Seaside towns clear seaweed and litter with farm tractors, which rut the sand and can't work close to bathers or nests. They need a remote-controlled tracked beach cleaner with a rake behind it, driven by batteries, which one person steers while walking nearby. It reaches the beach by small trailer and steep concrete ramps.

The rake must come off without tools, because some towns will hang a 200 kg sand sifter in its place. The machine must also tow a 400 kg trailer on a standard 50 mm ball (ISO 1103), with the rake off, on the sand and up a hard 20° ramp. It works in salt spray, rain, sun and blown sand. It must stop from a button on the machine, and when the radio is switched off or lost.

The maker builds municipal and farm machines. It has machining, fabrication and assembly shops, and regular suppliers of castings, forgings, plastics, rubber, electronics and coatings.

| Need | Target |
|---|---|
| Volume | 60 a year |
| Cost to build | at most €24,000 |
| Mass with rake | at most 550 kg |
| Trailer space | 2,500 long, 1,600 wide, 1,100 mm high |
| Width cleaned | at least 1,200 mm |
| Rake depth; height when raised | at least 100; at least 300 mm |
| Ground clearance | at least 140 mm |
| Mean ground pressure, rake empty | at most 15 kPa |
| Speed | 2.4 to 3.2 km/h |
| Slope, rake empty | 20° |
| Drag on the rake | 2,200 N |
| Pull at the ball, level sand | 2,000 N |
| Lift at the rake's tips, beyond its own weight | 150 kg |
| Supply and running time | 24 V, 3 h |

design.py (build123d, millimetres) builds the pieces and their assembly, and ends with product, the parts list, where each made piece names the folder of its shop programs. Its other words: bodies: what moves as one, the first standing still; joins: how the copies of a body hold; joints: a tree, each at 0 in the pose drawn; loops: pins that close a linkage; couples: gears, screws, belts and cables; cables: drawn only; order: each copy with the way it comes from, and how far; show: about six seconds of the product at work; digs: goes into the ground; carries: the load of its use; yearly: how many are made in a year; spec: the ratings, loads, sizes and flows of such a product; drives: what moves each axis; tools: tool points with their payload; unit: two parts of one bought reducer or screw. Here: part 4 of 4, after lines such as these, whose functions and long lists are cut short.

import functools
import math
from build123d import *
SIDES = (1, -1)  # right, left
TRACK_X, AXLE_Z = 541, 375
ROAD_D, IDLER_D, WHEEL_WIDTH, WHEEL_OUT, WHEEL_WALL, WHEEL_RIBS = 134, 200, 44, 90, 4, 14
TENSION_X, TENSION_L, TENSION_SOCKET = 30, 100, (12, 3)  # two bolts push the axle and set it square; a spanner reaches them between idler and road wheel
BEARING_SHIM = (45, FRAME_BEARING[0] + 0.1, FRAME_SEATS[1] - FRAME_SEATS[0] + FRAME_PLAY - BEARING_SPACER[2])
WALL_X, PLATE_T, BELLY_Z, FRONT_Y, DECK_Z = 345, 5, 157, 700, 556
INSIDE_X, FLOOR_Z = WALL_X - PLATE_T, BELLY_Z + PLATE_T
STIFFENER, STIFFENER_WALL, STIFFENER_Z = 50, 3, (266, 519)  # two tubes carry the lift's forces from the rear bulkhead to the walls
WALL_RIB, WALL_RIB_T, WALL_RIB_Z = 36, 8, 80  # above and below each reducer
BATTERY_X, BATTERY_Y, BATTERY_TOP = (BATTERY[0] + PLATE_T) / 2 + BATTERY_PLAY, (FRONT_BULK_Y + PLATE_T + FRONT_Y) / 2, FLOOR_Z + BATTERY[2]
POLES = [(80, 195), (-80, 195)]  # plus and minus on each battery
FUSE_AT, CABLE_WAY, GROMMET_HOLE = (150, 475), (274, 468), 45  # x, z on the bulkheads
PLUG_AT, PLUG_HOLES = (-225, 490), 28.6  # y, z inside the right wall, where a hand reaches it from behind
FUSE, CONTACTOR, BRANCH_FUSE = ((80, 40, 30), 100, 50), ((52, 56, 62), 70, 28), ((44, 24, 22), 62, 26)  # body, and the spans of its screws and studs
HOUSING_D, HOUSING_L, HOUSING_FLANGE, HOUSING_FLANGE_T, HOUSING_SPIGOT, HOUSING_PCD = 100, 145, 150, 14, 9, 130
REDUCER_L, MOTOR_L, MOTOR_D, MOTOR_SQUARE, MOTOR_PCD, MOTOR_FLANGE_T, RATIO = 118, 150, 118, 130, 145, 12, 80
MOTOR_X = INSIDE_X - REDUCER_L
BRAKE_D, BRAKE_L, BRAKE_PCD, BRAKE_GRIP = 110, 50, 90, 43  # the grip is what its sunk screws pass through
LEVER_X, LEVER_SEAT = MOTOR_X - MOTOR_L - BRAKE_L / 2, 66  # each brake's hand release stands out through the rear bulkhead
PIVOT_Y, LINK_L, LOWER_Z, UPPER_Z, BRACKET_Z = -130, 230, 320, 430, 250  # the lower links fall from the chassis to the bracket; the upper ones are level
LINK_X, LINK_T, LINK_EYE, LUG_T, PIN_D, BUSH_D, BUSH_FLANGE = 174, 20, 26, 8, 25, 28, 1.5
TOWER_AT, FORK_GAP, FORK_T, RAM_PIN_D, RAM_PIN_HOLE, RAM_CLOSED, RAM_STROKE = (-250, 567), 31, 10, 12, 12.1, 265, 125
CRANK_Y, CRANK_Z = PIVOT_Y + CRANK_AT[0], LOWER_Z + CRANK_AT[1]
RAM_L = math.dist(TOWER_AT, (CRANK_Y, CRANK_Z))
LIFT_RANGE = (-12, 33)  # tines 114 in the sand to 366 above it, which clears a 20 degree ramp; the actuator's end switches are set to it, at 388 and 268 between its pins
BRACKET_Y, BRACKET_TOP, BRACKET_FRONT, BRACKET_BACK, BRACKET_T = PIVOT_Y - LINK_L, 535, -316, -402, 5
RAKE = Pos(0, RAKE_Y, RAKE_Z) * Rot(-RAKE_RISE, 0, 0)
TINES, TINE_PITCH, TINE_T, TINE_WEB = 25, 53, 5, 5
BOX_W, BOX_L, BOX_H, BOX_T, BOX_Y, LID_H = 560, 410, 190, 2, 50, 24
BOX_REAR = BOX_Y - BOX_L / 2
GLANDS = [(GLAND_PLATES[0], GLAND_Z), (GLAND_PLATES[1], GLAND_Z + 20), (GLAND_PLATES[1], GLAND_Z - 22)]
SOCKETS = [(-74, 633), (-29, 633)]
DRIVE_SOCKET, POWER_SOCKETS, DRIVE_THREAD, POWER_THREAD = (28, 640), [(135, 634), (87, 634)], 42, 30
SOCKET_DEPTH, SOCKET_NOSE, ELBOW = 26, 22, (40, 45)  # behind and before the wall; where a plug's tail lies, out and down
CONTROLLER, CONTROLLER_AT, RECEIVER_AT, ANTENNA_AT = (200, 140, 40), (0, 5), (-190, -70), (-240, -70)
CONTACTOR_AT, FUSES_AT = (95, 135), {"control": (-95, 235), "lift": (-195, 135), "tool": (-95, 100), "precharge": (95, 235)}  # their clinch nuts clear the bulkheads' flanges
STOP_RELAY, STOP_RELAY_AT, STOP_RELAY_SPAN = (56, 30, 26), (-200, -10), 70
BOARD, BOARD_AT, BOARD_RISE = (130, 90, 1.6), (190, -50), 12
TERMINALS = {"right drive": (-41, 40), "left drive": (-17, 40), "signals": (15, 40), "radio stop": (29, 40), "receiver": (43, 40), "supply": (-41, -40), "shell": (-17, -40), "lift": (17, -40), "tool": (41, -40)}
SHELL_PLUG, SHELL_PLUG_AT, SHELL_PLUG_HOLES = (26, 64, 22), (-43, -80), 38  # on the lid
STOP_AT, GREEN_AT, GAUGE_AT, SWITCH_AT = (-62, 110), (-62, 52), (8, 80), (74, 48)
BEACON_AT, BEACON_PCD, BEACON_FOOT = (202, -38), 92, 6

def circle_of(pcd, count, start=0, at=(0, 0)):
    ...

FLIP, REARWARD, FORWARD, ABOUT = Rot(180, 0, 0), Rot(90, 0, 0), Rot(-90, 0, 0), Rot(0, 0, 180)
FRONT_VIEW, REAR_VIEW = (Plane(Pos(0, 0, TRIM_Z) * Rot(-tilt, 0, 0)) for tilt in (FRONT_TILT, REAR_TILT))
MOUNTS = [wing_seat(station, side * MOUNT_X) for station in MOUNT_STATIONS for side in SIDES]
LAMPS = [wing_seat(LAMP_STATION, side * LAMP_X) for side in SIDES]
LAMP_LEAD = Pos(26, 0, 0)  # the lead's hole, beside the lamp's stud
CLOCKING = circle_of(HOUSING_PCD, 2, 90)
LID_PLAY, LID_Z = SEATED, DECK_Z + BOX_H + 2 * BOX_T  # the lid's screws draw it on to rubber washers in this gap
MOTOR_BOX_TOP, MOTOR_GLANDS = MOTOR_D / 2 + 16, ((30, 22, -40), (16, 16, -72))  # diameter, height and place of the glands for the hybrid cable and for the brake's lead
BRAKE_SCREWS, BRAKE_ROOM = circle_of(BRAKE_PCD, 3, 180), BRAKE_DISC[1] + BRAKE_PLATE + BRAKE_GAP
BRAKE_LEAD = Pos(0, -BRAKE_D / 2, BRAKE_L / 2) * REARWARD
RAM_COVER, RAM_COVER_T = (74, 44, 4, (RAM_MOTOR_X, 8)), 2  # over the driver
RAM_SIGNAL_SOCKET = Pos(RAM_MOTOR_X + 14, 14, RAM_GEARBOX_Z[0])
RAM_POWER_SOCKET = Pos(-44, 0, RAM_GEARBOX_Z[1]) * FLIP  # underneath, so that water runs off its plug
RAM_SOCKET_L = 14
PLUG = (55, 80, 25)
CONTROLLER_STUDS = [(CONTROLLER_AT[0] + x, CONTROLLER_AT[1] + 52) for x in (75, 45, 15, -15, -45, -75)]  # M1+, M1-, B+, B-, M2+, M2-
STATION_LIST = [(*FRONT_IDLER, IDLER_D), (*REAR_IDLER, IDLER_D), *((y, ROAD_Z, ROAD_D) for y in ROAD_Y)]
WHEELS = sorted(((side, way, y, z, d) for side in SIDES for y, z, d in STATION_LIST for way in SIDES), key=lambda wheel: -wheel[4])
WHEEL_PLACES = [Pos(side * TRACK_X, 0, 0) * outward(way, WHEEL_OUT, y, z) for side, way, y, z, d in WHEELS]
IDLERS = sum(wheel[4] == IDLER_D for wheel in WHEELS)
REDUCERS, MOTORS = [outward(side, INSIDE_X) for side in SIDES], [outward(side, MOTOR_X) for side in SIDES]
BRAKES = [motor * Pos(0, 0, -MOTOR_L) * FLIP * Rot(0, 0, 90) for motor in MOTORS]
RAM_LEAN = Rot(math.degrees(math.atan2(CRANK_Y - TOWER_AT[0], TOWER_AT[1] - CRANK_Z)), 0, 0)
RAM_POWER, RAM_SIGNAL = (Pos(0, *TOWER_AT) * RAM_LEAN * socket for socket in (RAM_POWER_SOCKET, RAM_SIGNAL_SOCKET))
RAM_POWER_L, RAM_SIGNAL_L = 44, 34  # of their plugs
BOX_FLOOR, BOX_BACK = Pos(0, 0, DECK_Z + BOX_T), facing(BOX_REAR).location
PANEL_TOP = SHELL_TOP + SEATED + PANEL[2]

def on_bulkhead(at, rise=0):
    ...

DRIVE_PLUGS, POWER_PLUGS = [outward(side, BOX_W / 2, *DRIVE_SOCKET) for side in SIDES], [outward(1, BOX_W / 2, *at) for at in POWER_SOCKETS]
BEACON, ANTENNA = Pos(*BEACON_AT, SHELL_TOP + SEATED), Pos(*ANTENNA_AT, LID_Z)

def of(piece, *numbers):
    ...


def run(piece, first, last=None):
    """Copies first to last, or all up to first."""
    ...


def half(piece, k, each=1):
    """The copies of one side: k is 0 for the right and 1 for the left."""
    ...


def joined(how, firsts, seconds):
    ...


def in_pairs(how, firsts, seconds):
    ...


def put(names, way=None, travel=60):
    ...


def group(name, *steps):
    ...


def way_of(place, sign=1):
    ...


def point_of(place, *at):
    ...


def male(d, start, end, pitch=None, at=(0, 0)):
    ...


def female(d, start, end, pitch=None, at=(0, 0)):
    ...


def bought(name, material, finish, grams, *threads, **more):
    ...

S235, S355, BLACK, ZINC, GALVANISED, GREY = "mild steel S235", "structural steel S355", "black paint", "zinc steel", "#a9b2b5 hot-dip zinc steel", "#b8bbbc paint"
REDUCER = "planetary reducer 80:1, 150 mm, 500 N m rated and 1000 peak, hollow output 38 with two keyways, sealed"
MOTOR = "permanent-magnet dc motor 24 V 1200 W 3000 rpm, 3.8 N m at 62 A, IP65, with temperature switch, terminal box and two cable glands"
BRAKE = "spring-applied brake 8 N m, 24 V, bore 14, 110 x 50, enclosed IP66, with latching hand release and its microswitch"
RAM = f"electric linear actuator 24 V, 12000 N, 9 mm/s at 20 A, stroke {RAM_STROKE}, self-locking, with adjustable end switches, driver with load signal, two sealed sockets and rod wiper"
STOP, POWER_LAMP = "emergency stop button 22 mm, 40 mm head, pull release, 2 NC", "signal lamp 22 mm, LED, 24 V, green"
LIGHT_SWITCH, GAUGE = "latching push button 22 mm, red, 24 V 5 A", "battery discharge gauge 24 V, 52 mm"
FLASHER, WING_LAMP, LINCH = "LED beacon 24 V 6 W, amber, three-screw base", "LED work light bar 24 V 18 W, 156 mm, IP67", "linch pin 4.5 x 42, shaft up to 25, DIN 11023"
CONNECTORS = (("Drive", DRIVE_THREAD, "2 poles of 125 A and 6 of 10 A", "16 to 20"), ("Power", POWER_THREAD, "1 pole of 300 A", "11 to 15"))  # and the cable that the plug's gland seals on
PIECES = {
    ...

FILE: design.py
    "Link shim": bought("shim ring DIN 988, 25 x 35 x 1, stainless", "stainless steel", "stainless steel", 3.7),
    "Bearing shim": bought(f"shim rings DIN 988, 35 x 45 x {BEARING_SHIM[2]:.2f} as a pack, chosen in steps of 0.05", "spring steel", "steel", 2.7),
    "Tube plug": bought("ribbed plug for round tube 50 x 5", "LDPE", "black plastic", 8),  # drawn as pressed in, without its ribs
    "Hub cover": bought("sealing end cap for a 62 bore, NBR rim 0.3 oversize", "rubber NBR", "stainless steel", 50),  # its stainless face is one piece with the rubber
    "Wheel cap": bought("domed snap-in hub cap for a 47 bore", "HDPE", "#34383d plastic", 9),
    "Belt": bought("rubber track belt for quad-bike kits, 317.5 wide, 38 pitches of 68, corded", "rubber NR", "#30353a rubber", 19500),
    "Reducer case": bought(REDUCER, "cast iron", "dark grey paint", 8200, *(female(10, 0, -22, at=at) for at in circle_of(HOUSING_PCD, 6)), *(female(8, 0, -22, at=at) for at in CLOCKING),
                           *(female(8, -REDUCER_L, 14 - REDUCER_L, at=at) for at in circle_of(MOTOR_PCD, 4, 45))),
    "Reducer output": bought(REDUCER, "steel", "steel", 2600),
    "Reducer input": bought(REDUCER, "steel", "steel", 220),
    "Motor stator": bought(MOTOR, "steel", BLACK, 6900, *(female(5, -MOTOR_L, 12 - MOTOR_L, at=at) for at in BRAKE_SCREWS)),
    "Motor rotor": bought(MOTOR, "steel", "steel", 3300),
    "Brake body": bought(BRAKE, S235, ZINC, 2300, *({**female(8, 0, 0), "from": [side * LEVER_SEAT, 0, BRAKE_L / 2], "to": [side * BRAKE_D / 2, 0, BRAKE_L / 2]} for side in SIDES)),
    "Brake plate": bought(BRAKE, S235, "nitrided grey steel", 205),
    "Brake disc": bought(BRAKE, "steel hub, aluminium disc with linings", "black linings", 144),
    "Brake leads": bought(BRAKE, "copper wire in silicone", "black rubber", 3),
    "Brake seal": bought(BRAKE, "rubber NBR", "black rubber", 1),
    "Brake switch": bought(BRAKE, "PA6-GF30", "black plastic", 8),
    "Brake lever": bought("hand-release lever for a brake, M8, 100 long, with knob", "stainless steel", "stainless steel", 60, male(8, 0, -10)),  # drawn with the brake free to set
    "Actuator housing": bought(RAM, "aluminium", "dark grey paint", 5200, *({**male(d, 0, 0, pitch), "from": point_of(socket, 0, 0, RAM_SOCKET_L), "to": point_of(socket, 0, 0, RAM_COVER_T)}
                                                                           for d, pitch, socket in ((20, 1.5, RAM_POWER_SOCKET), (12, 1, RAM_SIGNAL_SOCKET)))),
    "Actuator plug": bought("keyed plug M20, IP67, 2 poles of 30 A, for one cable of 8 to 11 mm", "PA6", "black plastic", 30, female(20, 4, RAM_SOCKET_L, 1.5)),
    "Signal plug": bought("keyed plug M12, IP67, 5 poles, moulded on its 6 mm cable", "TPU", "black plastic", 12, female(12, 4, RAM_SOCKET_L, 1)),
    "Actuator rod": bought(RAM, "stainless steel", "chrome", 1300),
    "Tow ball": bought("tow ball 50, ISO 1103, M22 shank", "steel", "chrome", 900, male(22, 0, -34, 1.5)),
    "Tow ball nut": bought("lock nut M22 x 1.5", "steel", ZINC, 80, female(22, 0, 22, 1.5)),
    "Battery": bought("sealed lead battery 12 V 220 Ah, AGM, 524 x 269 x 220", "PP", "#1e2024 plastic", 65000),
    "Main fuse": bought("bolt-down fuse 275 A 32 V in its holder", "PA6-GF30", "black plastic", 110),
    **{f"{name} fuse": bought(f"blade fuse {amps} A 32 V in a holder with studs", "PA6-GF30", "black plastic", 35) for name, amps in (("Control", 15), ("Lift", 30), ("Tool", 30), ("Precharge", 3))},
    "Contactor": bought("sealed dc contactor 300 A, coil 24 V 12 W, with auxiliary contact", "PA6-GF30", "black plastic", 450),
    **{name: bought("two-pole battery connector 280 A, contacts for 50 mm2, mated pair", "PC", "red plastic", 150) for name in ("Battery socket", "Battery plug")},
    "Shell plug": bought("sealed six-pole connector 13 A, mated pair on a flange", "PA6-GF30", "grey plastic", 45),
    "Motor controller": bought("two-channel dc motor controller 24 V, 2 x 120 A, with current sensing, serial input and enable input", "aluminium", "black anodised aluminium", 1300),
    "Radio receiver": bought("eight-channel 2.4 GHz radio receiver 5 V, with fail-safe", "ABS", "black plastic", 15),
    "Stop relay": bought("radio-control relay switch 5 V, 2 NO contacts of 8 A 30 V, open within 0.1 s of losing its channel", "ABS", "black plastic", 45),
    "Antenna": bought("2.4 GHz stub antenna, M16 panel mount with sealing ring and 300 mm lead", "ABS", "black plastic", 30, male(16, 0, -12, 1.5)),
    "Cable gland": bought("cable gland M20 x 1.5, cable 6 to 12 mm, nylon, IP68, with bend guard", "PA6", "#505356 plastic", 16, male(20, 0, -8, 1.5)),
    "Tool socket": bought("sealed panel socket M22, 2 poles of 30 A and 2 for signals, with cap", "PA6", "black plastic", 25, male(22, 0, -22, 1.5)),
    "Service socket": bought("sealed panel socket M16, 4 poles, with cap", "PA6", "black plastic", 12, male(16, 0, -18, 1.5)),
    **{f"{name} socket": bought(f"keyed panel socket M{d}, IP67, with sealing ring, {poles}", "PA6-GF30", "black plastic", 3 * d, male(d, 0, -SOCKET_DEPTH, 1.5), male(d, SOCKET_NOSE, 4, 1.5)) for name, d, poles, grip in CONNECTORS},
    **{f"{name} plug": bought(f"keyed elbow plug M{d}, IP67, {poles}, for one cable of {grip} mm", "PA6-GF30", "black plastic", 4 * d, female(d, 6, SOCKET_NOSE, 1.5)) for name, d, poles, grip in CONNECTORS},
    "Box vent": bought("drain and breather plug M12 x 1.5, IP66", "PA6", "black plastic", 3, male(12, 0, -10, 1.5)),
    "Bulkhead grommet": bought("rubber grommet for a 45 mm hole, 45 x 37, 5 mm panel", "rubber", "black rubber", 9, flexible=True),
    "Stop button body": bought(STOP, "PA6", "black plastic", 42, male(22, 0, -13, 1.5)),
    "Stop button head": bought(STOP, "PA6", "red plastic", 14),
    "Power lamp body": bought(POWER_LAMP, "PA6", "black plastic", 14, male(22, 0, -27, 1.5)),
    "Power lamp lens": bought(POWER_LAMP, "PC", "#19c98a plastic", 4),
    "Light switch body": bought(LIGHT_SWITCH, "PA6", "black plastic", 25, male(22, 0, -13, 1.5)),
    "Light switch cap": bought(LIGHT_SWITCH, "PC", "#c8434b plastic", 4),
    "Battery gauge": bought(GAUGE, "ABS", "black plastic", 70, male(52, 0, -30, 1.5)),
    "Gauge glass": bought(GAUGE, "PC", "light grey plastic", 3),
    "Beacon base": bought(FLASHER, "ABS", "#33292a plastic", 160),
    "Beacon dome": bought(FLASHER, "PC", "#ffb000 plastic", 70),
    "Wing lamp body": bought(WING_LAMP, "aluminium", BLACK, 380, male(8, 0, -20)),
    "Wing lamp lens": bought(WING_LAMP, "PC", "clear", 20),
}

NAMES = ("right", "left")
WHEEL_COPIES = run("Idler", IDLERS) + run("Road wheel", len(WHEELS) - IDLERS)
WHEEL_BODIES = [f"{NAMES[side < 0]} {'outer' if side == way else 'inner'} {'idler' if d == IDLER_D else 'road wheel'} {[s[0] for s in STATION_LIST if s[2] == d].index(y) + 1}" for side, way, y, z, d in WHEELS]
RAKE_FRAME = ["Rake head-1", "Right rake arm-1", "Left rake arm-1", *run("Head rib", 4), "Cross tube-1", *run("Tube end", 2), *run("Rake post", 2), *run("Gusset", 2), *run("Foot", 2)]
RAKE_COMB = ["Rake beam-1", *run("Tine", TINES), "Tie rod-1", *run("Foot sleeve", 4), *run("Beam end", 2), "Right end plate-1", "Left end plate-1", "Levelling blade-1", *run("Blade tab", 2)]
BODIES = {
    "chassis": [],
    **{f"{name} sprocket": [
        *(copy for piece in ("Axle", "Axle circlip", "Wear sleeve", "Reducer output", "Hub key", "Hub", "Seal sleeve", "Sprocket", "Clamp ring", "Bearing spacer", "Bearing shim", "End washer", "Bolt M16x40") for copy in half(piece, k)),
        *(copy for piece in ("Axle bearing inner", "Reducer key", "Frame bearing inner") for copy in half(piece, k, 2)), *half("Bolt M12x60", k, 4), *half("Sprocket sleeve", k, 4)] for k, name in enumerate(NAMES)},
    **{f"{name} rotor": [*half("Motor rotor", k), *half("Reducer input", k), *half("Brake disc", k)] for k, name in enumerate(NAMES)},
    **{name: [wheel, *half("Wheel bearing outer", k), *half("Wheel circlip", k), *half("Wheel cap", k)] for k, (name, wheel) in enumerate(zip(WHEEL_BODIES, WHEEL_COPIES))},
    "lower links": [*run("Lower link", 2), "Link tube-1", *run("Tube plug", 2), *run("Crank", 2), *of("Link bush", 1, 2, 5, 6), "Actuator pin-2", *run("Actuator circlip", 3, 4)],
    **{f"{name} upper link": [*half("Upper link", k), *of("Link bush", 3 + k, 7 + k)] for k, name in enumerate(NAMES)},
    "actuator": ["Actuator housing-1", "Actuator plug-1", "Signal plug-1"],
    "actuator rod": ["Actuator rod-1"],
    "bracket and rake": [
        "Bracket beam-1", *run("Bracket cheek", 2), *run("Bracket lug", 2), "Tow ball-1", "Tow ball nut-1", *run("Link shim", 9, 16), *run("Link pin", 5, 8), *run("Pin flag", 5, 8), *run("Flag screw", 5, 8), "Locking bar-1", "Bar head-1", "Linch pin-1", "Linch pin ring-1",
        "Ball cover-1", "Stand leg-1", "Stand foot-1", "Stand block-1", "Stand plunger-1",
        "Coupling plate-1", "Right tool cheek-1", "Left tool cheek-1", "Top rod-1", f"Flange bolt-{len(WHEELS) + 1}", *RAKE_FRAME, *RAKE_COMB,
        *run("Bolt M12x35", 7, 10), *run("Nut M12", 7, 10), "Bolt M10x20-1", *run("Bolt M10x25", 8), *run("Bolt M10x80", 4), *run("Washer M10", 4), *run("Foot plate", 4), *run("Nut M10", 13)],
}

WALLS, BULKHEADS, ARMS, TOOL_CHEEKS = run("Side wall", 2), ["Front bulkhead-1", "Rear bulkhead-1"], ["Right rake arm-1", "Left rake arm-1"], ["Right tool cheek-1", "Left tool cheek-1"]
JOINS = [  # welds are MAG fillets
    *joined("weld", WALLS, ["Battery floor-1", *BULKHEADS]), *joined("weld", "Battery floor-1", ["Front bulkhead-1", *run("Battery guide", 3), *run("Front post", 2), *run("Rod boss", 2)]),
    *joined("weld", run("Bulkhead tube", 2), [*WALLS, "Rear bulkhead-1"]), *(join for k in (0, 1) for join in joined("weld", half("Wall rib", k, 2), [WALLS[k], *BULKHEADS])),
    *in_pairs("weld", WALLS * 3, run("Front post", 2) + run("Shell lug", 4)), *joined("weld", "Rear bulkhead-1", run("Pivot lug", 4) + run("Tower", 2)), ["Pin sleeve-1", "Side wall-1", "weld"],
    *(join for k in (0, 1) for join in (
        *joined("weld", half("Track beam", k), [*half("Beam cap", k, 2), *half("Wheel axle", k, 5), *half("Leg A", k), *half("Leg B", k), *half("Torque arm", k), *half("Idler fork", k, 2)]),
        *joined("weld", half("Tension bridge", k), half("Idler fork", k, 2)), *in_pairs("press", half("Beam cap", k, 2), half("Beam plug", k, 2)),
        *joined("weld", half("Frame hub", k), half("Leg A", k) + half("Leg B", k)), *joined("weld", half("Torque arm", k), half("Torque plate", k)),
        *joined("weld", half("Leg gusset", k), [*half("Track beam", k), *half("Torque arm", k), *half("Leg " + "AB"[k], k)]),
        *joined("press", half("Axle housing", k), half("Axle bearing outer", k, 2) + half("Shaft seal", k)), *joined("press", half("Axle", k), half("Axle bearing inner", k, 2) + half("Wear sleeve", k) + half("Hub", k)),
        *joined("press", half("Frame hub", k), half("Frame bearing outer", k, 2) + half("Frame seal", k) + half("Hub cover", k)))),
    *in_pairs("press", WHEEL_COPIES, run("Wheel bearing outer", len(WHEELS))), *in_pairs("snap", WHEEL_COPIES, run("Wheel cap", len(WHEELS))),
    *joined("weld", "Link tube-1", run("Lower link", 2) + run("Crank", 2)), *joined("press", "Link tube-1", run("Tube plug", 2)), *in_pairs("press", (run("Lower link", 2) + run("Upper link", 2)) * 2, run("Link bush", 8)),
    *joined("weld", "Bracket beam-1", run("Bracket cheek", 2) + run("Bracket lug", 2)),
    ["Bar head-1", "Locking bar-1", "weld"],  # a plug weld in the head's hole, dressed flush; no bead lies under the head
    ["Ball cover-1", "Coupling plate-1", "weld"], ["Stand foot-1", "Stand leg-1", "weld"], ["Stand block-1", "Rake head-1", "weld"],
    *joined("weld", TOOL_CHEEKS, ["Coupling plate-1", "Top rod-1"]), *joined("weld", ARMS, ["Rake head-1", "Cross tube-1"]), *joined("weld", "Rake head-1", run("Head rib", 4)),
    *joined("weld", "Cross tube-1", run("Tube end", 2) + run("Rake post", 2) + run("Gusset", 2)), *in_pairs("weld", run("Rake post", 2) * 3, ARMS + run("Gusset", 2) + run("Foot", 2)),
    *joined("weld", "Rake beam-1", run("Tine", TINES) + run("Foot sleeve", 4) + run("Beam end", 2)), *joined("weld", "Tie rod-1", run("Tine", TINES) + run("Beam end", 2)),
    *joined("weld", "Levelling blade-1", run("Blade tab", 2)),
    *in_pairs("weld", run("Link pin", 8), run("Pin flag", 8)), ["Nose handle-1", "Shell-1", "glue"],
    *joined("press", "Control box-1", run("Standoff", 6) + run("Clinch nut M4", 16) + run("Clinch nut M4", 19, 20) + run("Clinch nut M6", 10)), *joined("press", "Box lid-1", run("Clinch nut M4", 17, 18)),
    ["Battery plug-1", "Battery socket-1", "press"],  # held by its sprung contacts, and pulled by hand for charging
    ["Radio receiver-1", "Control box-1", "glue"], ["Lid gasket-1", "Box lid-1", "glue"],  # both on adhesive tape
    *in_pairs("glue", run("Battery pad", 8), [*of("Battery guide", 1, 2, 3, 2), "Front bulkhead-1", "Front bulkhead-1", *run("Battery keeper", 2)]), *joined("glue", run("Lid washer", 4), "Control box-1"),  # self-adhesive
    *in_pairs("glue", run("Wing lamp body", 2), run("Wing lamp lens", 2)),  # each lamp is sold sealed
]

FORWARD_ROLL = [-1, 0, 0]
JOINTS = [
    *({"name": f"{name} track", "type": "hinge", "on": "chassis", "moves": f"{name} sprocket", "at": [side * TRACK_X, 0, AXLE_Z], "axis": FORWARD_ROLL} for name, side in zip(NAMES, SIDES)),
    *({"name": f"{name} motor", "type": "hinge", "on": "chassis", "moves": f"{name} rotor", "at": [side * MOTOR_X, 0, AXLE_Z], "axis": FORWARD_ROLL} for name, side in zip(NAMES, SIDES)),
    *({"name": name, "type": "hinge", "on": "chassis", "moves": name, "at": point_of(place, 0, 0, 0), "axis": FORWARD_ROLL} for name, place in zip(WHEEL_BODIES, WHEEL_PLACES)),
    {"name": "lift", "type": "hinge", "on": "chassis", "moves": "lower links", "at": [0, PIVOT_Y, LOWER_Z], "axis": FORWARD_ROLL, "range": list(LIFT_RANGE)},
    {"name": "bracket pivot", "type": "hinge", "on": "lower links", "moves": "bracket and rake", "at": [0, BRACKET_Y, BRACKET_Z], "axis": FORWARD_ROLL},
    *({"name": f"{name} upper pivot", "type": "hinge", "on": "chassis", "moves": f"{name} upper link", "at": [side * (LINK_X + LINK_T / 2), PIVOT_Y, UPPER_Z], "axis": FORWARD_ROLL} for name, side in zip(NAMES, SIDES)),
    # The actuator's eyes and the links' bushes are plain; its slide has the unit's whole stroke, of which the lift uses 120.
    {"name": "actuator swing", "type": "hinge", "on": "chassis", "moves": "actuator", "at": [0, *TOWER_AT], "axis": FORWARD_ROLL},
    {"name": "actuator stroke", "type": "slide", "on": "actuator", "moves": "actuator rod", "at": [0, CRANK_Y, CRANK_Z], "axis": way_of(RAM_LEAN, -1), "range": [RAM_CLOSED - RAM_L, RAM_CLOSED + RAM_STROKE - RAM_L]},
]

UP, DOWN, AHEAD, BEHIND, RIGHT, LEFT = (0, 0, 1), (0, 0, -1), (0, 1, 0), (0, -1, 0), (1, 0, 0), (-1, 0, 0)
RAKE_UP, RAKE_DOWN, RAKE_AHEAD, RAKE_BEHIND = way_of(RAKE), way_of(RAKE, -1), way_of(RAKE * FORWARD), way_of(RAKE * REARWARD)
OUT, IN = (RIGHT, LEFT), (LEFT, RIGHT)


def drive_steps(k):
    name, out, inward = NAMES[k], OUT[k], IN[k]
    return [
        group(f"{name} gear motor", put(half("Reducer case", k) + half("Reducer output", k) + half("Reducer input", k)), put(half("Motor stator", k) + half("Motor rotor", k), inward), put(half("Screw M8x25", k, 4), inward),
              put([f"Brake {part}-{k + 1}" for part in ("body", "plate", "disc", "leads", "seal", "switch")], inward), put(half("Screw M5x50", k, 3), inward, 80)),
        {"put": [f"@{name} gear motor"], "path": [[(WALL_RIB + PLATE_T + 1) * inward[0], 0, 0], [0, STIFFENER, 0], [0, 0, 400]]},
        put(half("Screw M8x20", k, 2), out), put(half("Brake lever", k), BEHIND),  # with the brake released, the output turns to meet the keys
        # Each bearing is pressed by the ring that is tight: the outer bearing goes on to the axle first, and the housing over it.
        group(f"{name} axle", put(half("Axle", k)), put(half("Wear sleeve", k), out, 200), put(of("Axle bearing outer", 2 * k + 2) + of("Axle bearing inner", 2 * k + 2), inward, 230), put(half("Axle housing", k), inward, 240),
              put(of("Axle bearing outer", 2 * k + 1) + of("Axle bearing inner", 2 * k + 1), inward, 110), put(half("Axle circlip", k), inward, 100), put(half("Shaft seal", k), out, 220),
              put(of("Reducer key", 2 * k + 1) + half("Hub key", k), UP, 20), put(of("Reducer key", 2 * k + 2), DOWN, 20)),
        put(f"@{name} axle", out, 120), put(half("Screw M10x35", k, 6), out),
        put(half("Hub", k), out, 200), put(half("Seal sleeve", k), out, 130), put(half("Sprocket", k), out, 180), put(half("Sprocket sleeve", k, 4), out), put(half("Clamp ring", k), out, 150), put(half("Bolt M12x60", k, 4), out, 90)]


def tension_steps(k):
    """Both bolts, with their lock nuts run on, are screwed through the plate, which is then dropped in before the bridge."""
    bolts = [step for i in (2 * k + 1, 2 * k + 2) for step in (group(f"tension bolt {i}", put(of("Tension bolt", i)), put(of("Tension nut", i), AHEAD, TENSION_L)), put(f"@tension bolt {i}", BEHIND, TENSION_L))]
    return [group(f"{NAMES[k]} tensioner", put(half("Tension plate", k)), *bolts), put(f"@{NAMES[k]} tensioner", UP, 100)]


def track_steps(k):
    name, out, inward = NAMES[k], OUT[k], IN[k]
    wheels = []
    for way, toward in zip(SIDES, OUT):
        numbers = [i + 1 for i, wheel in enumerate(WHEELS) if wheel[:2] == (SIDES[k], way)]
        wheels += [put([WHEEL_COPIES[i - 1] for i in numbers], toward), put(of("Wheel bearing outer", *numbers) + of("Wheel bearing inner", *numbers), toward), *(put(of(piece, *numbers), toward) for piece in ("Wheel circlip", "Wheel washer", "Flange bolt", "Wheel cap"))]
    return [
        group(f"{name} track frame", put(half("Track beam", k)), put(half("Wheel axle", k, 5), out, 200), put(of("Beam cap", 2 * k + 1), AHEAD), put(of("Beam cap", 2 * k + 2), BEHIND),
              put(of("Idler fork", 2 * k + 1), RIGHT), put(of("Idler fork", 2 * k + 2), LEFT), put(half("Tension bridge", k), UP, 100),
              put(half("Leg A", k), UP), put(half("Leg B", k), UP), put(half("Frame hub", k), UP), put(half("Torque arm", k), UP), put(half("Torque plate", k), inward), put(half("Leg gusset", k), UP, 70),
              put(of("Beam plug", 2 * k + 1), AHEAD, 20), put(of("Beam plug", 2 * k + 2), BEHIND, 20),
              put(of("Frame bearing outer", 2 * k + 1) + of("Frame bearing inner", 2 * k + 1), inward), put(half("Frame seal", k), inward), put(half("Bearing spacer", k), out, 120), put(of("Frame bearing outer", 2 * k + 2), out),
              *tension_steps(k), put(half("Tension axle", k), AHEAD, 80), *wheels),
        # The outer cone slides on last, so that the shims behind it are changed with the frame on its axle.
        put(f"@{name} track frame", out, 400), put(half("Bearing shim", k), out), put(of("Frame bearing inner", 2 * k + 2), out), put(half("End washer", k), out), put(half("Bolt M16x40", k), out), put(half("Hub cover", k), out),
        put(half("Torque shim", k), UP, 160), put(half("Bolt M12x35", k, 3), out), put(half("Nut M12", k, 3), inward),
        {"put": half("Belt", k), "in_place": "wound"}]  # an endless belt, worked on from outside with the tension axle run back and its idlers off, and then tensioned


def pivot_steps(*numbers):
    return [step for k in (0, 1) for i in numbers for step in (
        group(f"pin {i + k}", put(of("Link pin", i + k)), put(of("Pin flag", i + k), OUT[k])), put(f"@pin {i + k}", OUT[k], 70), put(of("Flag screw", i + k), OUT[k], 25))]


def end_bolts(*numbers):
    return [step for k in (0, 1) for step in (
        put(of("Bolt M10x25", *(i + 4 * k for i in numbers)), OUT[k]),
        {"put": of("Nut M10", *(i + 4 * k for i in numbers)), "path": [[20 * IN[k][0], 0, 0], [200 * v for v in (RAKE_AHEAD if 1 in numbers else RAKE_UP)]]})]


ORDER = [
    put("Battery floor-1"), put("Front bulkhead-1", BEHIND), put("Side wall-1", RIGHT), put("Side wall-2", LEFT), put("Rear bulkhead-1", BEHIND, 300), put(run("Battery guide", 3), UP), put(run("Front post", 2), AHEAD),
    put(run("Rod boss", 2), UP), put(run("Wall rib", 4), UP, 320), put("Bulkhead tube-1", DOWN, 150), put("Bulkhead tube-2", UP, 80),
    put(of("Shell lug", 1, 3), RIGHT), put(of("Shell lug", 2, 4), LEFT), put(of("Pivot lug", 1, 2), BEHIND), put(of("Pivot lug", 3, 4), BEHIND), put(run("Tower", 2), BEHIND), put("Pin sleeve-1", LEFT),
    *drive_steps(0), *drive_steps(1),
    group("lower links", put("Link tube-1"), put("Crank-1", RIGHT, 220), put("Crank-2", LEFT, 220), put("Lower link-1", RIGHT), put("Lower link-2", LEFT), put([*of("Link bush", 1, 5), "Tube plug-1"], RIGHT), put([*of("Link bush", 2, 6), "Tube plug-2"], LEFT)),
    put("@lower links", BEHIND, 200),
    *(step for k, name in enumerate(NAMES) for step in (group(f"{name} upper link", put(half("Upper link", k)), put(of("Link bush", 3 + k, 7 + k), OUT[k])), put(f"@{name} upper link", BEHIND, 100))),
    put(run("Link shim", 8), BEHIND), *pivot_steps(1, 3),
    put(["Actuator housing-1", "Actuator rod-1"], BEHIND, 250), put(run("Actuator pin", 2), LEFT, 80), put(of("Actuator circlip", 1, 3), RIGHT, 12), put(of("Actuator circlip", 2, 4), LEFT, 12),
    put("Actuator plug-1", way_of(RAM_POWER), 20), put("Signal plug-1", way_of(RAM_SIGNAL), 20),
    group("bracket", put("Bracket beam-1"), put(run("Bracket lug", 2), AHEAD, 100), put("Bracket cheek-1", RIGHT), put("Bracket cheek-2", LEFT), put("Tow ball-1", UP), put("Tow ball nut-1", DOWN)),
    put("@bracket", BEHIND, 150), put(run("Link shim", 9, 16), AHEAD), *pivot_steps(5, 7),
    put("Spare pin-1", RIGHT, 80), put(["Linch pin-2", "Linch pin ring-2"], UP),
    *track_steps(0), *track_steps(1),
    put("Bulkhead grommet-1", AHEAD, 20), put("Bulkhead grommet-2", BEHIND, 20), put("Main fuse-1", AHEAD), put(run("Screw M6x20", 2), AHEAD), put(run("Nut M6", 2), BEHIND, 20),
    put(["Battery socket-1", "Battery plug-1"], LEFT), put(run("Screw M6x40", 2), LEFT), put(run("Nut M6", 3, 4), RIGHT, 20),
    put(run("Battery pad", 6), UP), put(run("Battery", 2), AHEAD, 550), put(run("Strap rod", 2), UP), put("Battery strap-1", UP), put(of("Nut M8", 3, 4), UP),
    *(step for k, name in enumerate(NAMES) for step in (group(f"{name} keeper", put(half("Battery keeper", k)), put(of("Battery pad", 7 + k), BEHIND)), put(f"@{name} keeper", AHEAD))), put(run("Bolt M10x16", 4), AHEAD),
    group("control box", put("Control box-1"), put(run("Standoff", 6) + of("Clinch nut M4", 9, 10, 11, 12, 19, 20) + run("Clinch nut M6", 10), DOWN, 20),
          put(run("Clinch nut M4", 8), AHEAD, 20), put(run("Clinch nut M4", 13, 14), LEFT, 20), put(run("Clinch nut M4", 15, 16), RIGHT, 20),
          put("Box vent-1", DOWN, 20), put("Panel nut M12-1", UP, 20), put(["Drive socket-1", *run("Power socket", 2)], RIGHT), put("Drive socket-2", LEFT), put(["Panel nut M42-1", *run("Panel nut M30", 2)], LEFT, 30), put("Panel nut M42-2", RIGHT, 30),
          put(["Motor controller-1", "Radio receiver-1", "Stop relay-1", "Logic board-1", "Contactor-1", "Control fuse-1", "Lift fuse-1", "Tool fuse-1", "Precharge fuse-1"], UP, 220),
          put(of("Screw M4x8", 9, 10, 11, 12, 19, 20) + run("Screw M3x8", 6) + run("Screw M6x12", 10), UP),
          put(run("Gland gasket", 2), BEHIND), put(["Left gland plate-1", "Right gland plate-1", "Tool socket-1", "Service socket-1"], BEHIND), put(run("Screw M4x8", 8) + run("Cable gland", 3), BEHIND),
          put([*run("Gland nut", 3), "Panel nut M16-1", "Panel nut M22-4"], AHEAD, 30)),
    put("@control box", UP, 100), put(run("Screw M5x8", 4), UP), put(["Drive plug-1", *run("Power plug", 2)], RIGHT, 20), put("Drive plug-2", LEFT, 20),
    group("lid", put("Box lid-1"), put(["Lid gasket-1", *run("Clinch nut M4", 17, 18)], DOWN, 40), put(["Shell plug-1", "Antenna-1"], UP), put(run("Screw M4x8", 17, 18), UP), put("Panel nut M16-2", DOWN, 30)),
    put(run("Lid washer", 2), RIGHT, 20), put(run("Lid washer", 3, 4), LEFT, 20), put("@lid", UP), put(run("Screw M4x8", 13, 14), RIGHT, 20), put(run("Screw M4x8", 15, 16), LEFT, 20),
    *(step for k in (0, 2) for step in (put(of("Rubber mount", k + 1, k + 2), way_of(MOUNTS[k])), put(of("Nut M8", k + 5, k + 6), way_of(MOUNTS[k], -1), 20))),
    group("control plate", put("Control plate-1"), *(put(unit, UP, 70) for unit in (["Stop button body-1", "Stop button head-1"], ["Power lamp body-1", "Power lamp lens-1"], ["Light switch body-1", "Light switch cap-1"], ["Battery gauge-1", "Gauge glass-1"])),
          put([*run("Panel nut M22", 3), "Gauge nut-1"], DOWN)),
    group("shell", put("Shell-1"), put("Nose handle-1", tuple(FRONT_VIEW.z_dir)), put(["Panel gasket-1", "Beacon gasket-1"], UP), put("@control plate", UP, 80), put(run("Screw M4x16", 6), UP), put(run("Nut M4", 6), DOWN, 20),
          put(["Beacon base-1", "Beacon dome-1"], UP), put(run("Screw M5x25", 3), UP), put(run("Beacon washer", 3), DOWN, 30), put(run("Nut M5", 3), DOWN, 30), put(run("Rubber washer", 2), way_of(LAMPS[0])),
          *(put(half("Wing lamp body", k) + half("Wing lamp lens", k), way_of(LAMPS[0])) for k in (0, 1)), put(run("Lamp washer", 2), way_of(LAMPS[0], -1), 30), put(run("Nut M8", 2), way_of(LAMPS[0], -1), 30)),
    put("@shell", UP, 600),
    *(put(of(piece, k + 1, k + 2), way_of(MOUNTS[k]), 30) for piece in ("Red washer", "Screw M8x12") for k in (0, 2)),
    group("stand", put("Stand leg-1"), put("Stand foot-1", DOWN, 20)),
    group("coupling", put("Coupling plate-1"), put("Ball cover-1", AHEAD), put("Right tool cheek-1", RIGHT), put("Left tool cheek-1", LEFT), put("Top rod-1", RIGHT, 450), put(f"Flange bolt-{len(WHEELS) + 1}", LEFT)),
    group("blade", put("Levelling blade-1"), put("Blade tab-1", RIGHT), put("Blade tab-2", LEFT)),
    group("comb", put("Rake beam-1"), put(run("Tine", TINES), RIGHT, 1400), put("Tie rod-1", RIGHT, 1400), put(run("Foot sleeve", 4), RAKE_UP), put("Beam end-1", RIGHT), put("Beam end-2", LEFT),
          put("Right end plate-1", RIGHT, 140), put("Left end plate-1", LEFT, 140), *end_bolts(1, 2), put("@blade", RAKE_AHEAD, 200), *end_bolts(3, 4)),
    group("rake", put("Cross tube-1"), put("Tube end-1", RIGHT, 20), put("Tube end-2", LEFT, 20), put(run("Rake post", 2), RAKE_DOWN), put(run("Gusset", 2), RAKE_BEHIND), put(run("Foot", 2), RAKE_DOWN), put(ARMS, RAKE_AHEAD), put("Rake head-1", AHEAD, 100),
          put(run("Head rib", 2), RIGHT), put(run("Head rib", 3, 4), LEFT), put("Stand block-1", UP), put("Bolt M10x20-1", RAKE_UP), put("Nut M10-9", RAKE_DOWN, 30),
          put("@coupling", AHEAD), put(run("Bolt M12x35", 7, 10), BEHIND), put(run("Nut M12", 7, 10), AHEAD, 30),
          put("@comb", RAKE_DOWN), put(run("Washer M10", 4), RAKE_UP, 20), put(run("Bolt M10x80", 4), RAKE_UP, 90), put(run("Foot plate", 4), RAKE_DOWN, 30), put(run("Nut M10", 10, 13), RAKE_DOWN, 30),
          put("@stand", DOWN, 540), put("Stand plunger-1", BEHIND)),
    {"put": ["@rake"], "path": [[0, 0, 30], [0, -200, 0]]},
    group("locking bar", put("Locking bar-1"), put("Bar head-1", RIGHT)), put("@locking bar", RIGHT, 480), {"put": ["Linch pin-1", "Linch pin ring-1"], "path": [[0, 0, 52], [-60, 0, 0]]},
]


MAIN_D, HYBRID_D = 13, 18  # 50 mm2; 2 x 16 and 6 x 0.75 mm2 in one sheath


def cable(d, finish, *corners, sheath=0, on_actuator=0):
    """Straight runs through the corners, with a bend of a little over three diameters at each; a core that shares a sheath bends as that does. So many of its last points move with the actuator."""
    spots, r = [Vector(*corner) for corner in corners], 3.2 * max(d, sheath)
    ways = [(b - a).normalized() for a, b in zip(spots, spots[1:])]
    through = [(spots[0], ways[0])]
    for spot, before, after in zip(spots[1:], ways, [*ways[1:], ways[-1]]):
        reach = r * math.tan(math.radians(before.get_angle(after)) / 2)
        room = (spot - before * reach - through[-1][0]).dot(before)
        assert room > -0.5, (d, finish, spot, room)
        through += [(spot - before * reach, before)] * (room > 0.5) + [(spot + after * reach, after)] * (reach > 0.25)
    return {"d": d, "finish": f"{finish} rubber", "through": [["actuator" if k >= len(through) - on_actuator else "chassis", list(spot), list(way)] for k, (spot, way) in enumerate(through)]}


def lead_in(end, way, length):
    """The last straight of a cable: a corner, and its end so far from there along that way."""
    return [tuple(Vector(*end) - Vector(*way) * length), end]


def pole(battery, k):
    return (SIDES[battery] * BATTERY_X + POLES[k][0], BATTERY_Y + POLES[k][1], BATTERY_TOP + 12)


def fuse_stud(side):
    return point_of(on_bulkhead(FUSE_AT), -side * FUSE[2] / 2, 0, FUSE[0][2] + 14)


def stud(at, unit, side):
    return point_of(BOX_FLOOR, at[0] + side * unit[2] / 2, at[1], unit[0][2] + 14)


def branch_stud(name, side):
    """A branch fuse is fed on its right stud."""
    return stud(FUSES_AT[name], BRANCH_FUSE, side)


def rising(start, z):
    """From a stud straight up to z."""
    return [start, (*start[:2], z)]


def controller_stud(k):
    return point_of(BOX_FLOOR, *CONTROLLER_STUDS[k], CONTROLLER[2] + 4)


def cable_way(y, u, v):
    """One of the four places in the bulkheads' grommets, at y."""
    return (CABLE_WAY[0] + (MAIN_D + 1) / 2 * u, y, CABLE_WAY[1] + (MAIN_D + 1) / 2 * v)


def contact(y, k):
    """In line with the battery plug's plus or minus contact, at y from the fixed half's middle."""
    return (INSIDE_X - PLUG[2] / 2, PLUG_AT[0] + y, PLUG_AT[1] + (13, -13)[k])


def terminal(name, run_out, shift=0):
    """The straight into one of the board's terminal blocks."""
    x, y = TERMINALS[name]
    return lead_in((BOARD_AT[0] + x + shift, BOARD_AT[1] + y + math.copysign(4, y), TERMINAL_Z), BEHIND if y > 0 else AHEAD, run_out)


def from_above(name, run_out, z, shift=0):
    """Down from z, and into a terminal block."""
    corner, end = terminal(name, run_out, shift)
    return [(*corner[:2], z), corner, end]


def gland(k, inside, outside):
    """From y inside the box, through a gland, to y outside."""
    return [(GLANDS[k][0], y, GLANDS[k][1]) for y in (inside, outside)]


def device(at, depth, shift=0):
    """Up from over the lid into something on the control plate."""
    return [(at[0] + shift, at[1], HARNESS_Z), (at[0] + shift, at[1], PANEL_TOP - depth)]


def into_plug(place, z):
    """Up from z into an elbow plug's tail."""
    x, y, end = point_of(place, -ELBOW[1], 0, ELBOW[0])
    return [(x, y, z), (x, y, end)]


def from_socket(place, run_out, shift=0, rise=0):
    """The straight from a side socket's tail, inside the box."""
    return [(x, y + shift, z + rise) for x, y, z in (point_of(place, 0, 0, -SOCKET_DEPTH - along) for along in (0, run_out))]

def battery_cables(k):
    """Plus or minus: from the battery to the plug's free half, which has a loop to be pulled by, from its fixed half to the control box."""
    u, finish, plug, back = SIDES[k], ("red", "black")[k], POWER_PLUGS[k], contact(-143, k)
    source = [[fuse_stud(1), cable_way(fuse_stud(1)[1], u, -1)], [pole(1, 1), (pole(1, 1)[0], 560, 405), (-150, 500, 430), (200, 330, 440), cable_way(270, u, -1)]][k]
    loop = [cable_way(-112, u, -1), (250, -165, back[2] - 31), (250, back[1], back[2] - 31), back, contact(-1.25 * PLUG[1], k)]
    load = [[CONTACTOR_IN], [(controller_stud(3)[0], *POWER_SOCKETS[k]), controller_stud(3)]][k]
    return [cable(MAIN_D, finish, *source, *loop),
            cable(MAIN_D, finish, contact(PLUG[1] / 2, k), contact(65, k), cable_way(-115, -u, 1), cable_way(POWER_SOCKETS[k][0] - 85, -u, 1), *into_plug(plug, 512)),
            cable(MAIN_D, finish, from_socket(plug, 0)[0], *load)]


def motor_cables(k):
    """The brake's lead to the motor's terminal box, one hybrid cable from there to the drive's plug, and from its socket to controller and board."""
    side, plug, brake = SIDES[k], DRIVE_PLUGS[k], point_of(BRAKES[k] * BRAKE_LEAD, 0, 0, 14)
    main, small = (point_of(MOTORS[k], MOTOR_BOX_TOP + high, 0, z) for d, high, z in MOTOR_GLANDS)
    leads = [cable(6, "grey", *rising(brake, 490), *rising(small, 490)[::-1]), cable(HYBRID_D, "black", *rising(main, 532), *into_plug(plug, 532))]
    for finish, out, end in (("red", 1, (0, 4)[k]), ("black", -1, (1, 5)[k])):
        inside = from_socket(plug, 30, 6, -8 * side * out)
        leads.append(cable(8, finish, *inside, *rising(controller_stud(end), inside[0][2])[::-1]))
    to_board = [from_above("right drive", 26, DRIVE_SOCKET[1]), [(-170, 14, 672), *from_above("left drive", 21, 672)]][k]
    return [*leads, cable(6, "grey", *from_socket(plug, 35, -8), *to_board)]


def lamp_cable(k):
    side, lead = SIDES[k], LAMPS[k] * LAMP_LEAD
    return cable(5, "black", *device(SWITCH_AT, 42, 4 * side)[::-1], (side * 200, 110, 766), (side * 295, 130, 758), (side * 350, 185, 700), point_of(lead, 0, 0, -36), point_of(lead, 0, 0, 14))


TERMINAL_Z, HARNESS_Z = DECK_Z + BOARD_RISE + BOARD[2] + 4, LID_Z + 12
SHELL_PLUG_ENDS = [(SHELL_PLUG_AT[0], SHELL_PLUG_AT[1] + side * SHELL_PLUG[1] / 2, HARNESS_Z) for side in SIDES]
SHELL_LEADS = lead_in(SHELL_PLUG_ENDS[0], BEHIND, 22)[::-1]
DRIP_LOOP = [point_of(RAM_POWER, -26, -62, RAM_POWER_L + 34), point_of(RAM_POWER, 0, 0, RAM_POWER_L + 34), point_of(RAM_POWER, 0, 0, RAM_POWER_L)]
LIFT_RUN = [*gland(0, -20, -232), (-200, -232, 552), (DRIP_LOOP[0][0], DRIP_LOOP[0][1], 556), *DRIP_LOOP]
SHELL_RUN = [*gland(1, -60, -228), (75, -208, 630), (15, -200, 645), (-30, -190, 690), *lead_in(SHELL_PLUG_ENDS[1], AHEAD, 68)]
TOOL_SOCKET, SERVICE_SOCKET = (lead_in((x, BOX_REAR + deep, z), BEHIND, 45) for (x, z), deep in zip(SOCKETS, (22, 18)))
CONTACTOR_IN, CONTACTOR_OUT = (stud(CONTACTOR_AT, CONTACTOR, side) for side in SIDES)
STOP_CONTACTS = [point_of(BOX_FLOOR, STOP_RELAY_AT[0] + x, STOP_RELAY_AT[1], STOP_RELAY[2]) for x in (-14, 14)]
# Rails
#   24 V power: two 12 V 220 Ah batteries in series, 275 A fuse, 280 A battery plug, 300 A box plugs, 300 A contactor, motor controller; 50 mm2 welding cable, 285 A.
#     It takes 150 A with every load at its rating, and 266 A at their peaks. The fuse guards the charger's lead too.
#   24 V lift and 24 V tool: from behind the contactor, each through a 30 A fuse of its own; 4 mm2.
#   24 V control: from before the contactor through the 15 A fuse, the board's 10 A fuse and the stop button; 1.5 mm2, 6 A. It feeds board, lamps and beacon.
#   24 V safe: from the control rail through the stop relay; 4 A. It feeds the brakes, the precharge, the signals of lift and tool, and, through both brakes' release switches, the contactor's coil.
#   5 V: the board's regulator, good for 72 V behind a suppressor, 0.2 A, for its microcontroller and accelerometer, the radio receiver and the stop relay.
# Starting and stopping
#   The stop button is the power switch too. Pulled out, it only wakes the board. The stop relay closes while the transmitter sends on a channel that is its alone.
#   The board's relay then charges the controller's capacitors across the contactor, through 22 ohms. It lets go if they aren't up in 3 s; should it stick, a 0.5 A fuse saves the resistor.
#   The board measures battery and bus, and closes the contactor once they are within 3 V, the controller reports the same, the auxiliary contact reads open, and the operator has pushed the stick.
#   Stop button and stop relay each drop the contactor and set both brakes without the microcontroller: switching the transmitter off is the operator's emergency stop.
#   Their second contacts lie in series in the controller's enable line, so the drives stop even if the contactor has welded.
#   A brake that is released by hand holds the contactor's coil open, and the beacon blinks a warning.
# Tilt limit
#   The board reads slope and acceleration from its accelerometer, the tool's weight from the actuator's load signal, and the pull from the controller's currents.
#   It limits ramps and pull to two thirds of what would lift the nose; past that it only lowers the tool or lets the machine back down the slope.
# Loads
#   Track motors: the controller's two channels, 62 A rated and 120 A peak, by the 16 mm2 cores of one hybrid cable to each drive plug.
#   Brakes, 1.05 A each, their release switches and the motors' temperature switches: the board's drive terminals, by the six small cores of the same cables.
#   Lift actuator, 20 A: its own driver, fed through the left gland and its power plug; up, down and the load signal pass the board's lift terminal, the lower right gland and its signal plug.
#   Contactor coil, 0.5 A, and its auxiliary contact: the board's supply terminal. From there the precharge wire goes through a 3 A fuse to the contactor's load stud.
#   Stop button, power lamp, gauge, light switch, wing lamps (1.5 A) and beacon (0.25 A): the board's shell terminal, upper right gland and shell plug.
#   Receiver, stop relay, the controller's serial line, tool socket and service socket: the board's receiver, radio stop, signal and tool terminals. The antenna stands on the lid, outside the steel.
# The cables have crimped lugs, boots on the battery poles, and ties every 150 mm, which are not drawn
CABLES = [
    cable(MAIN_D, "black", pole(0, 1), pole(1, 0)),
    cable(MAIN_D, "red", pole(0, 0), (pole(0, 0)[0], 560, 405), (200, 500, 430), (70, 300, FUSE_AT[1]), *lead_in(fuse_stud(-1), RIGHT, 55)),
    *battery_cables(0), *battery_cables(1),
    cable(MAIN_D, "red", CONTACTOR_OUT, (controller_stud(2)[0], CONTACTOR_AT[1], 634), *lead_in(controller_stud(2), BEHIND, 22)),
    *motor_cables(0), *motor_cables(1),
    *(cable(d, "red", *rising(start, z), *rising(branch_stud(name, 1), z)[::-1])
      for d, start, name, z in ((4, CONTACTOR_IN, "control", 680), (5, CONTACTOR_OUT, "lift", 664), (5, CONTACTOR_OUT, "tool", 654), (3, CONTACTOR_OUT, "precharge", 650))),
    cable(4, "red", *rising(branch_stud("control", -1), 700), *from_above("supply", 16, 700, -9)),
    cable(4, "black", *lead_in(controller_stud(3), DOWN, 88)[::-1], *from_above("supply", 16, 690, -5)),
    cable(5, "grey", *lead_in((CONTACTOR_AT[0] + CONTACTOR[0][0] / 2, CONTACTOR_AT[1] - 16, 600), LEFT, 22)[::-1], (CONTACTOR_AT[0] + CONTACTOR[0][0] / 2 + 22, CONTACTOR_AT[1] - 16, 682), *from_above("supply", 17, 682, 2)),
    cable(3, "red", *rising(branch_stud("precharge", -1), 706), *from_above("supply", 16, 706, 9)),
    cable(5, "red", *rising(branch_stud("lift", -1), 695), *LIFT_RUN, sheath=9, on_actuator=4),
    cable(9, "black", *rising(controller_stud(3), 660), *LIFT_RUN, on_actuator=4),
    cable(6, "black", *terminal("lift", 34)[::-1], (262, -128, 590), (262, -60, GLANDS[2][1]), *gland(2, -60, -226), *(point_of(RAM_SIGNAL, 0, 0, RAM_SIGNAL_L + z) for z in (28, 0)), on_actuator=2),
    *(cable(5, finish, *rising(start, z), *TOOL_SOCKET) for finish, start, z in (("red", branch_stud("tool", -1), 668), ("black", controller_stud(3), 650))),
    *(cable(5, "grey", *socket[::-1], (*socket[0][:2], 712), *from_above("tool", 17, 712, shift)) for socket, shift in ((TOOL_SOCKET, -5), (SERVICE_SOCKET, 5))),
    cable(7, "black", *terminal("shell", 34)[::-1], (105, -128, 600), (105, -60, GLANDS[1][1]), *SHELL_RUN),
    cable(4, "grey", *lead_in(point_of(BOX_FLOOR, CONTROLLER_AT[0] + CONTROLLER[0] / 2 - 14, -25, 20), LEFT, 25)[::-1], (111, -25, GLANDS[1][1]), *SHELL_RUN, sheath=7),
    *(cable(5, "black", *SHELL_LEADS, *device(at, depth)) for at, depth in ((STOP_AT, 47), (GREEN_AT, 42), (GAUGE_AT, 40), (SWITCH_AT, 42))),
    cable(5, "black", *SHELL_LEADS, (*BEACON_AT, HARNESS_Z), point_of(BEACON, 0, 0, 12)),
    lamp_cable(0), lamp_cable(1),
    cable(3, "grey", *lead_in(point_of(BOX_FLOOR, RECEIVER_AT[0], RECEIVER_AT[1] + 13, 7), BEHIND, 15)[::-1], (RECEIVER_AT[0], -42, 722), *from_above("receiver", 16, 722)),
    cable(3, "grey", point_of(BOX_FLOOR, STOP_RELAY_AT[0], RECEIVER_AT[1] + 13, 7), point_of(BOX_FLOOR, STOP_RELAY_AT[0], STOP_RELAY_AT[1] - STOP_RELAY[1] / 2, 7)),
    cable(5, "grey", *rising(STOP_CONTACTS[0], 730), *from_above("radio stop", 17, 730)),
    cable(4, "grey", *rising(STOP_CONTACTS[1], 606), (-125, -25, 606), (-125, -25, DECK_Z + BOX_T + 20), point_of(BOX_FLOOR, CONTROLLER_AT[0] - CONTROLLER[0] / 2 + 14, -25, 20)),
    cable(3, "black", point_of(BOX_FLOOR, RECEIVER_AT[0] - 24, RECEIVER_AT[1], 7), point_of(BOX_FLOOR, *ANTENNA_AT, 7), point_of(ANTENNA, 0, 0, -12)),
    cable(4, "grey", *lead_in(point_of(BOX_FLOOR, CONTROLLER_AT[0] + CONTROLLER[0] / 2 - 14, 0, 20), LEFT, 20)[::-1], (106, 0, 640), *from_above("signals", 16, 640)),
]

product = {
    "name": "BeBot tracked beach cleaner with rake",
    "yearly": 60,
    "pieces": PIECES,
    "bodies": BODIES,
    "joins": JOINS,
    "joints": JOINTS,
    "loops": [
        *({"between": [f"{name} upper link", "bracket and rake"], "at": [side * (LINK_X + LINK_T / 2), BRACKET_Y, UPPER_Z], "axis": FORWARD_ROLL} for name, side in zip(NAMES, SIDES)),
        {"between": ["actuator rod", "lower links"], "at": [0, CRANK_Y, CRANK_Z], "axis": FORWARD_ROLL}],
    "couples": [
        *({"follows": f"{name} motor", "drive": f"{name} track", "ratio": RATIO, "between": half("Reducer input", k) + half("Reducer output", k), "unit": True} for k, name in enumerate(NAMES)),
        *({"follows": name, "drive": f"{NAMES[wheel[0] < 0]} track", "between": [copy, *half("Sprocket", wheel[0] < 0)], "belt": half("Belt", wheel[0] < 0)[0]} for name, copy, wheel in zip(WHEEL_BODIES, WHEEL_COPIES, WHEELS))],
    "drives": [
        # 3.8 N m x 80 x 0.94 at 62 A, and 550 at the controller's 120 A; 37 rpm is 2.7 km/h. Each brake holds 640 N m, three times what 650 kg asks on 20 degrees.
        # Towing 400 kg up a hard ramp of 20 degrees asks 355 N m: a matter of a minute or two, which the motors' temperature switches watch. On sand the tracks slip with it from 11 degrees.
        *({"joint": f"{name} track", "by": half("Motor stator", k) + half("Motor rotor", k), "rated": 285, "peak": 550, "speed": 222, "brake": True} for k, name in enumerate(NAMES)),
        {"joint": "lift", "by": ["Actuator housing-1", "Actuator rod-1"], "rated": 1460, "peak": 1460, "speed": 3.4, "brake": True}],
    # The sifter is 140 kg heavier than the rake, and the lift raises even 150 at the tines. Raised there it would lift the nose at 7 degrees or 0.12 g,
    # so the tilt limit holds it to 4.5 degrees nose up or 0.08 g, and steeper slopes are taken with the load uphill. With the rake alone it takes 20 degrees either way.
    "tools": [{"on": f"Tine-{TINES // 2 + 1}", "at": point_of(RAKE, 0, -56, -552), "payload_kg": 150}],
    "carries": [{"on": ["Tow ball-1"], "newtons": 2000, "way": list(BEHIND)}],  # the drawbar pull on level sand; on slopes the tilt limit lowers it, and leaves the 1450 N of 400 kg on a hard ramp of 20 degrees with the rake off and the ball low
    "digs": RAKE_COMB,
    "cables": CABLES,
    "order": ORDER,
    "show": [
        {"light": True, "seconds": 0.4},
        {"move": {"lift": 32}, "seconds": 1.1},
        {"move": {"right track": 120, "left track": -120}, "seconds": 1.1},
        {"move": {"lift": -8}, "seconds": 1.2},
        {"move": {"right track": 480, "left track": 240}, "seconds": 2.2, "steady": True},
        {"move": {"lift": 0}, "seconds": 0.6}],
    "spec": {"grams": 500000, "size": [1400, None, 951], "volts": 24, "run_hours": 3,
             "loads": [{"on": "Rake beam-1", "newtons": 2200, "way": list(BEHIND)}]},  # the tracks' rated pull, less their own rolling resistance
}
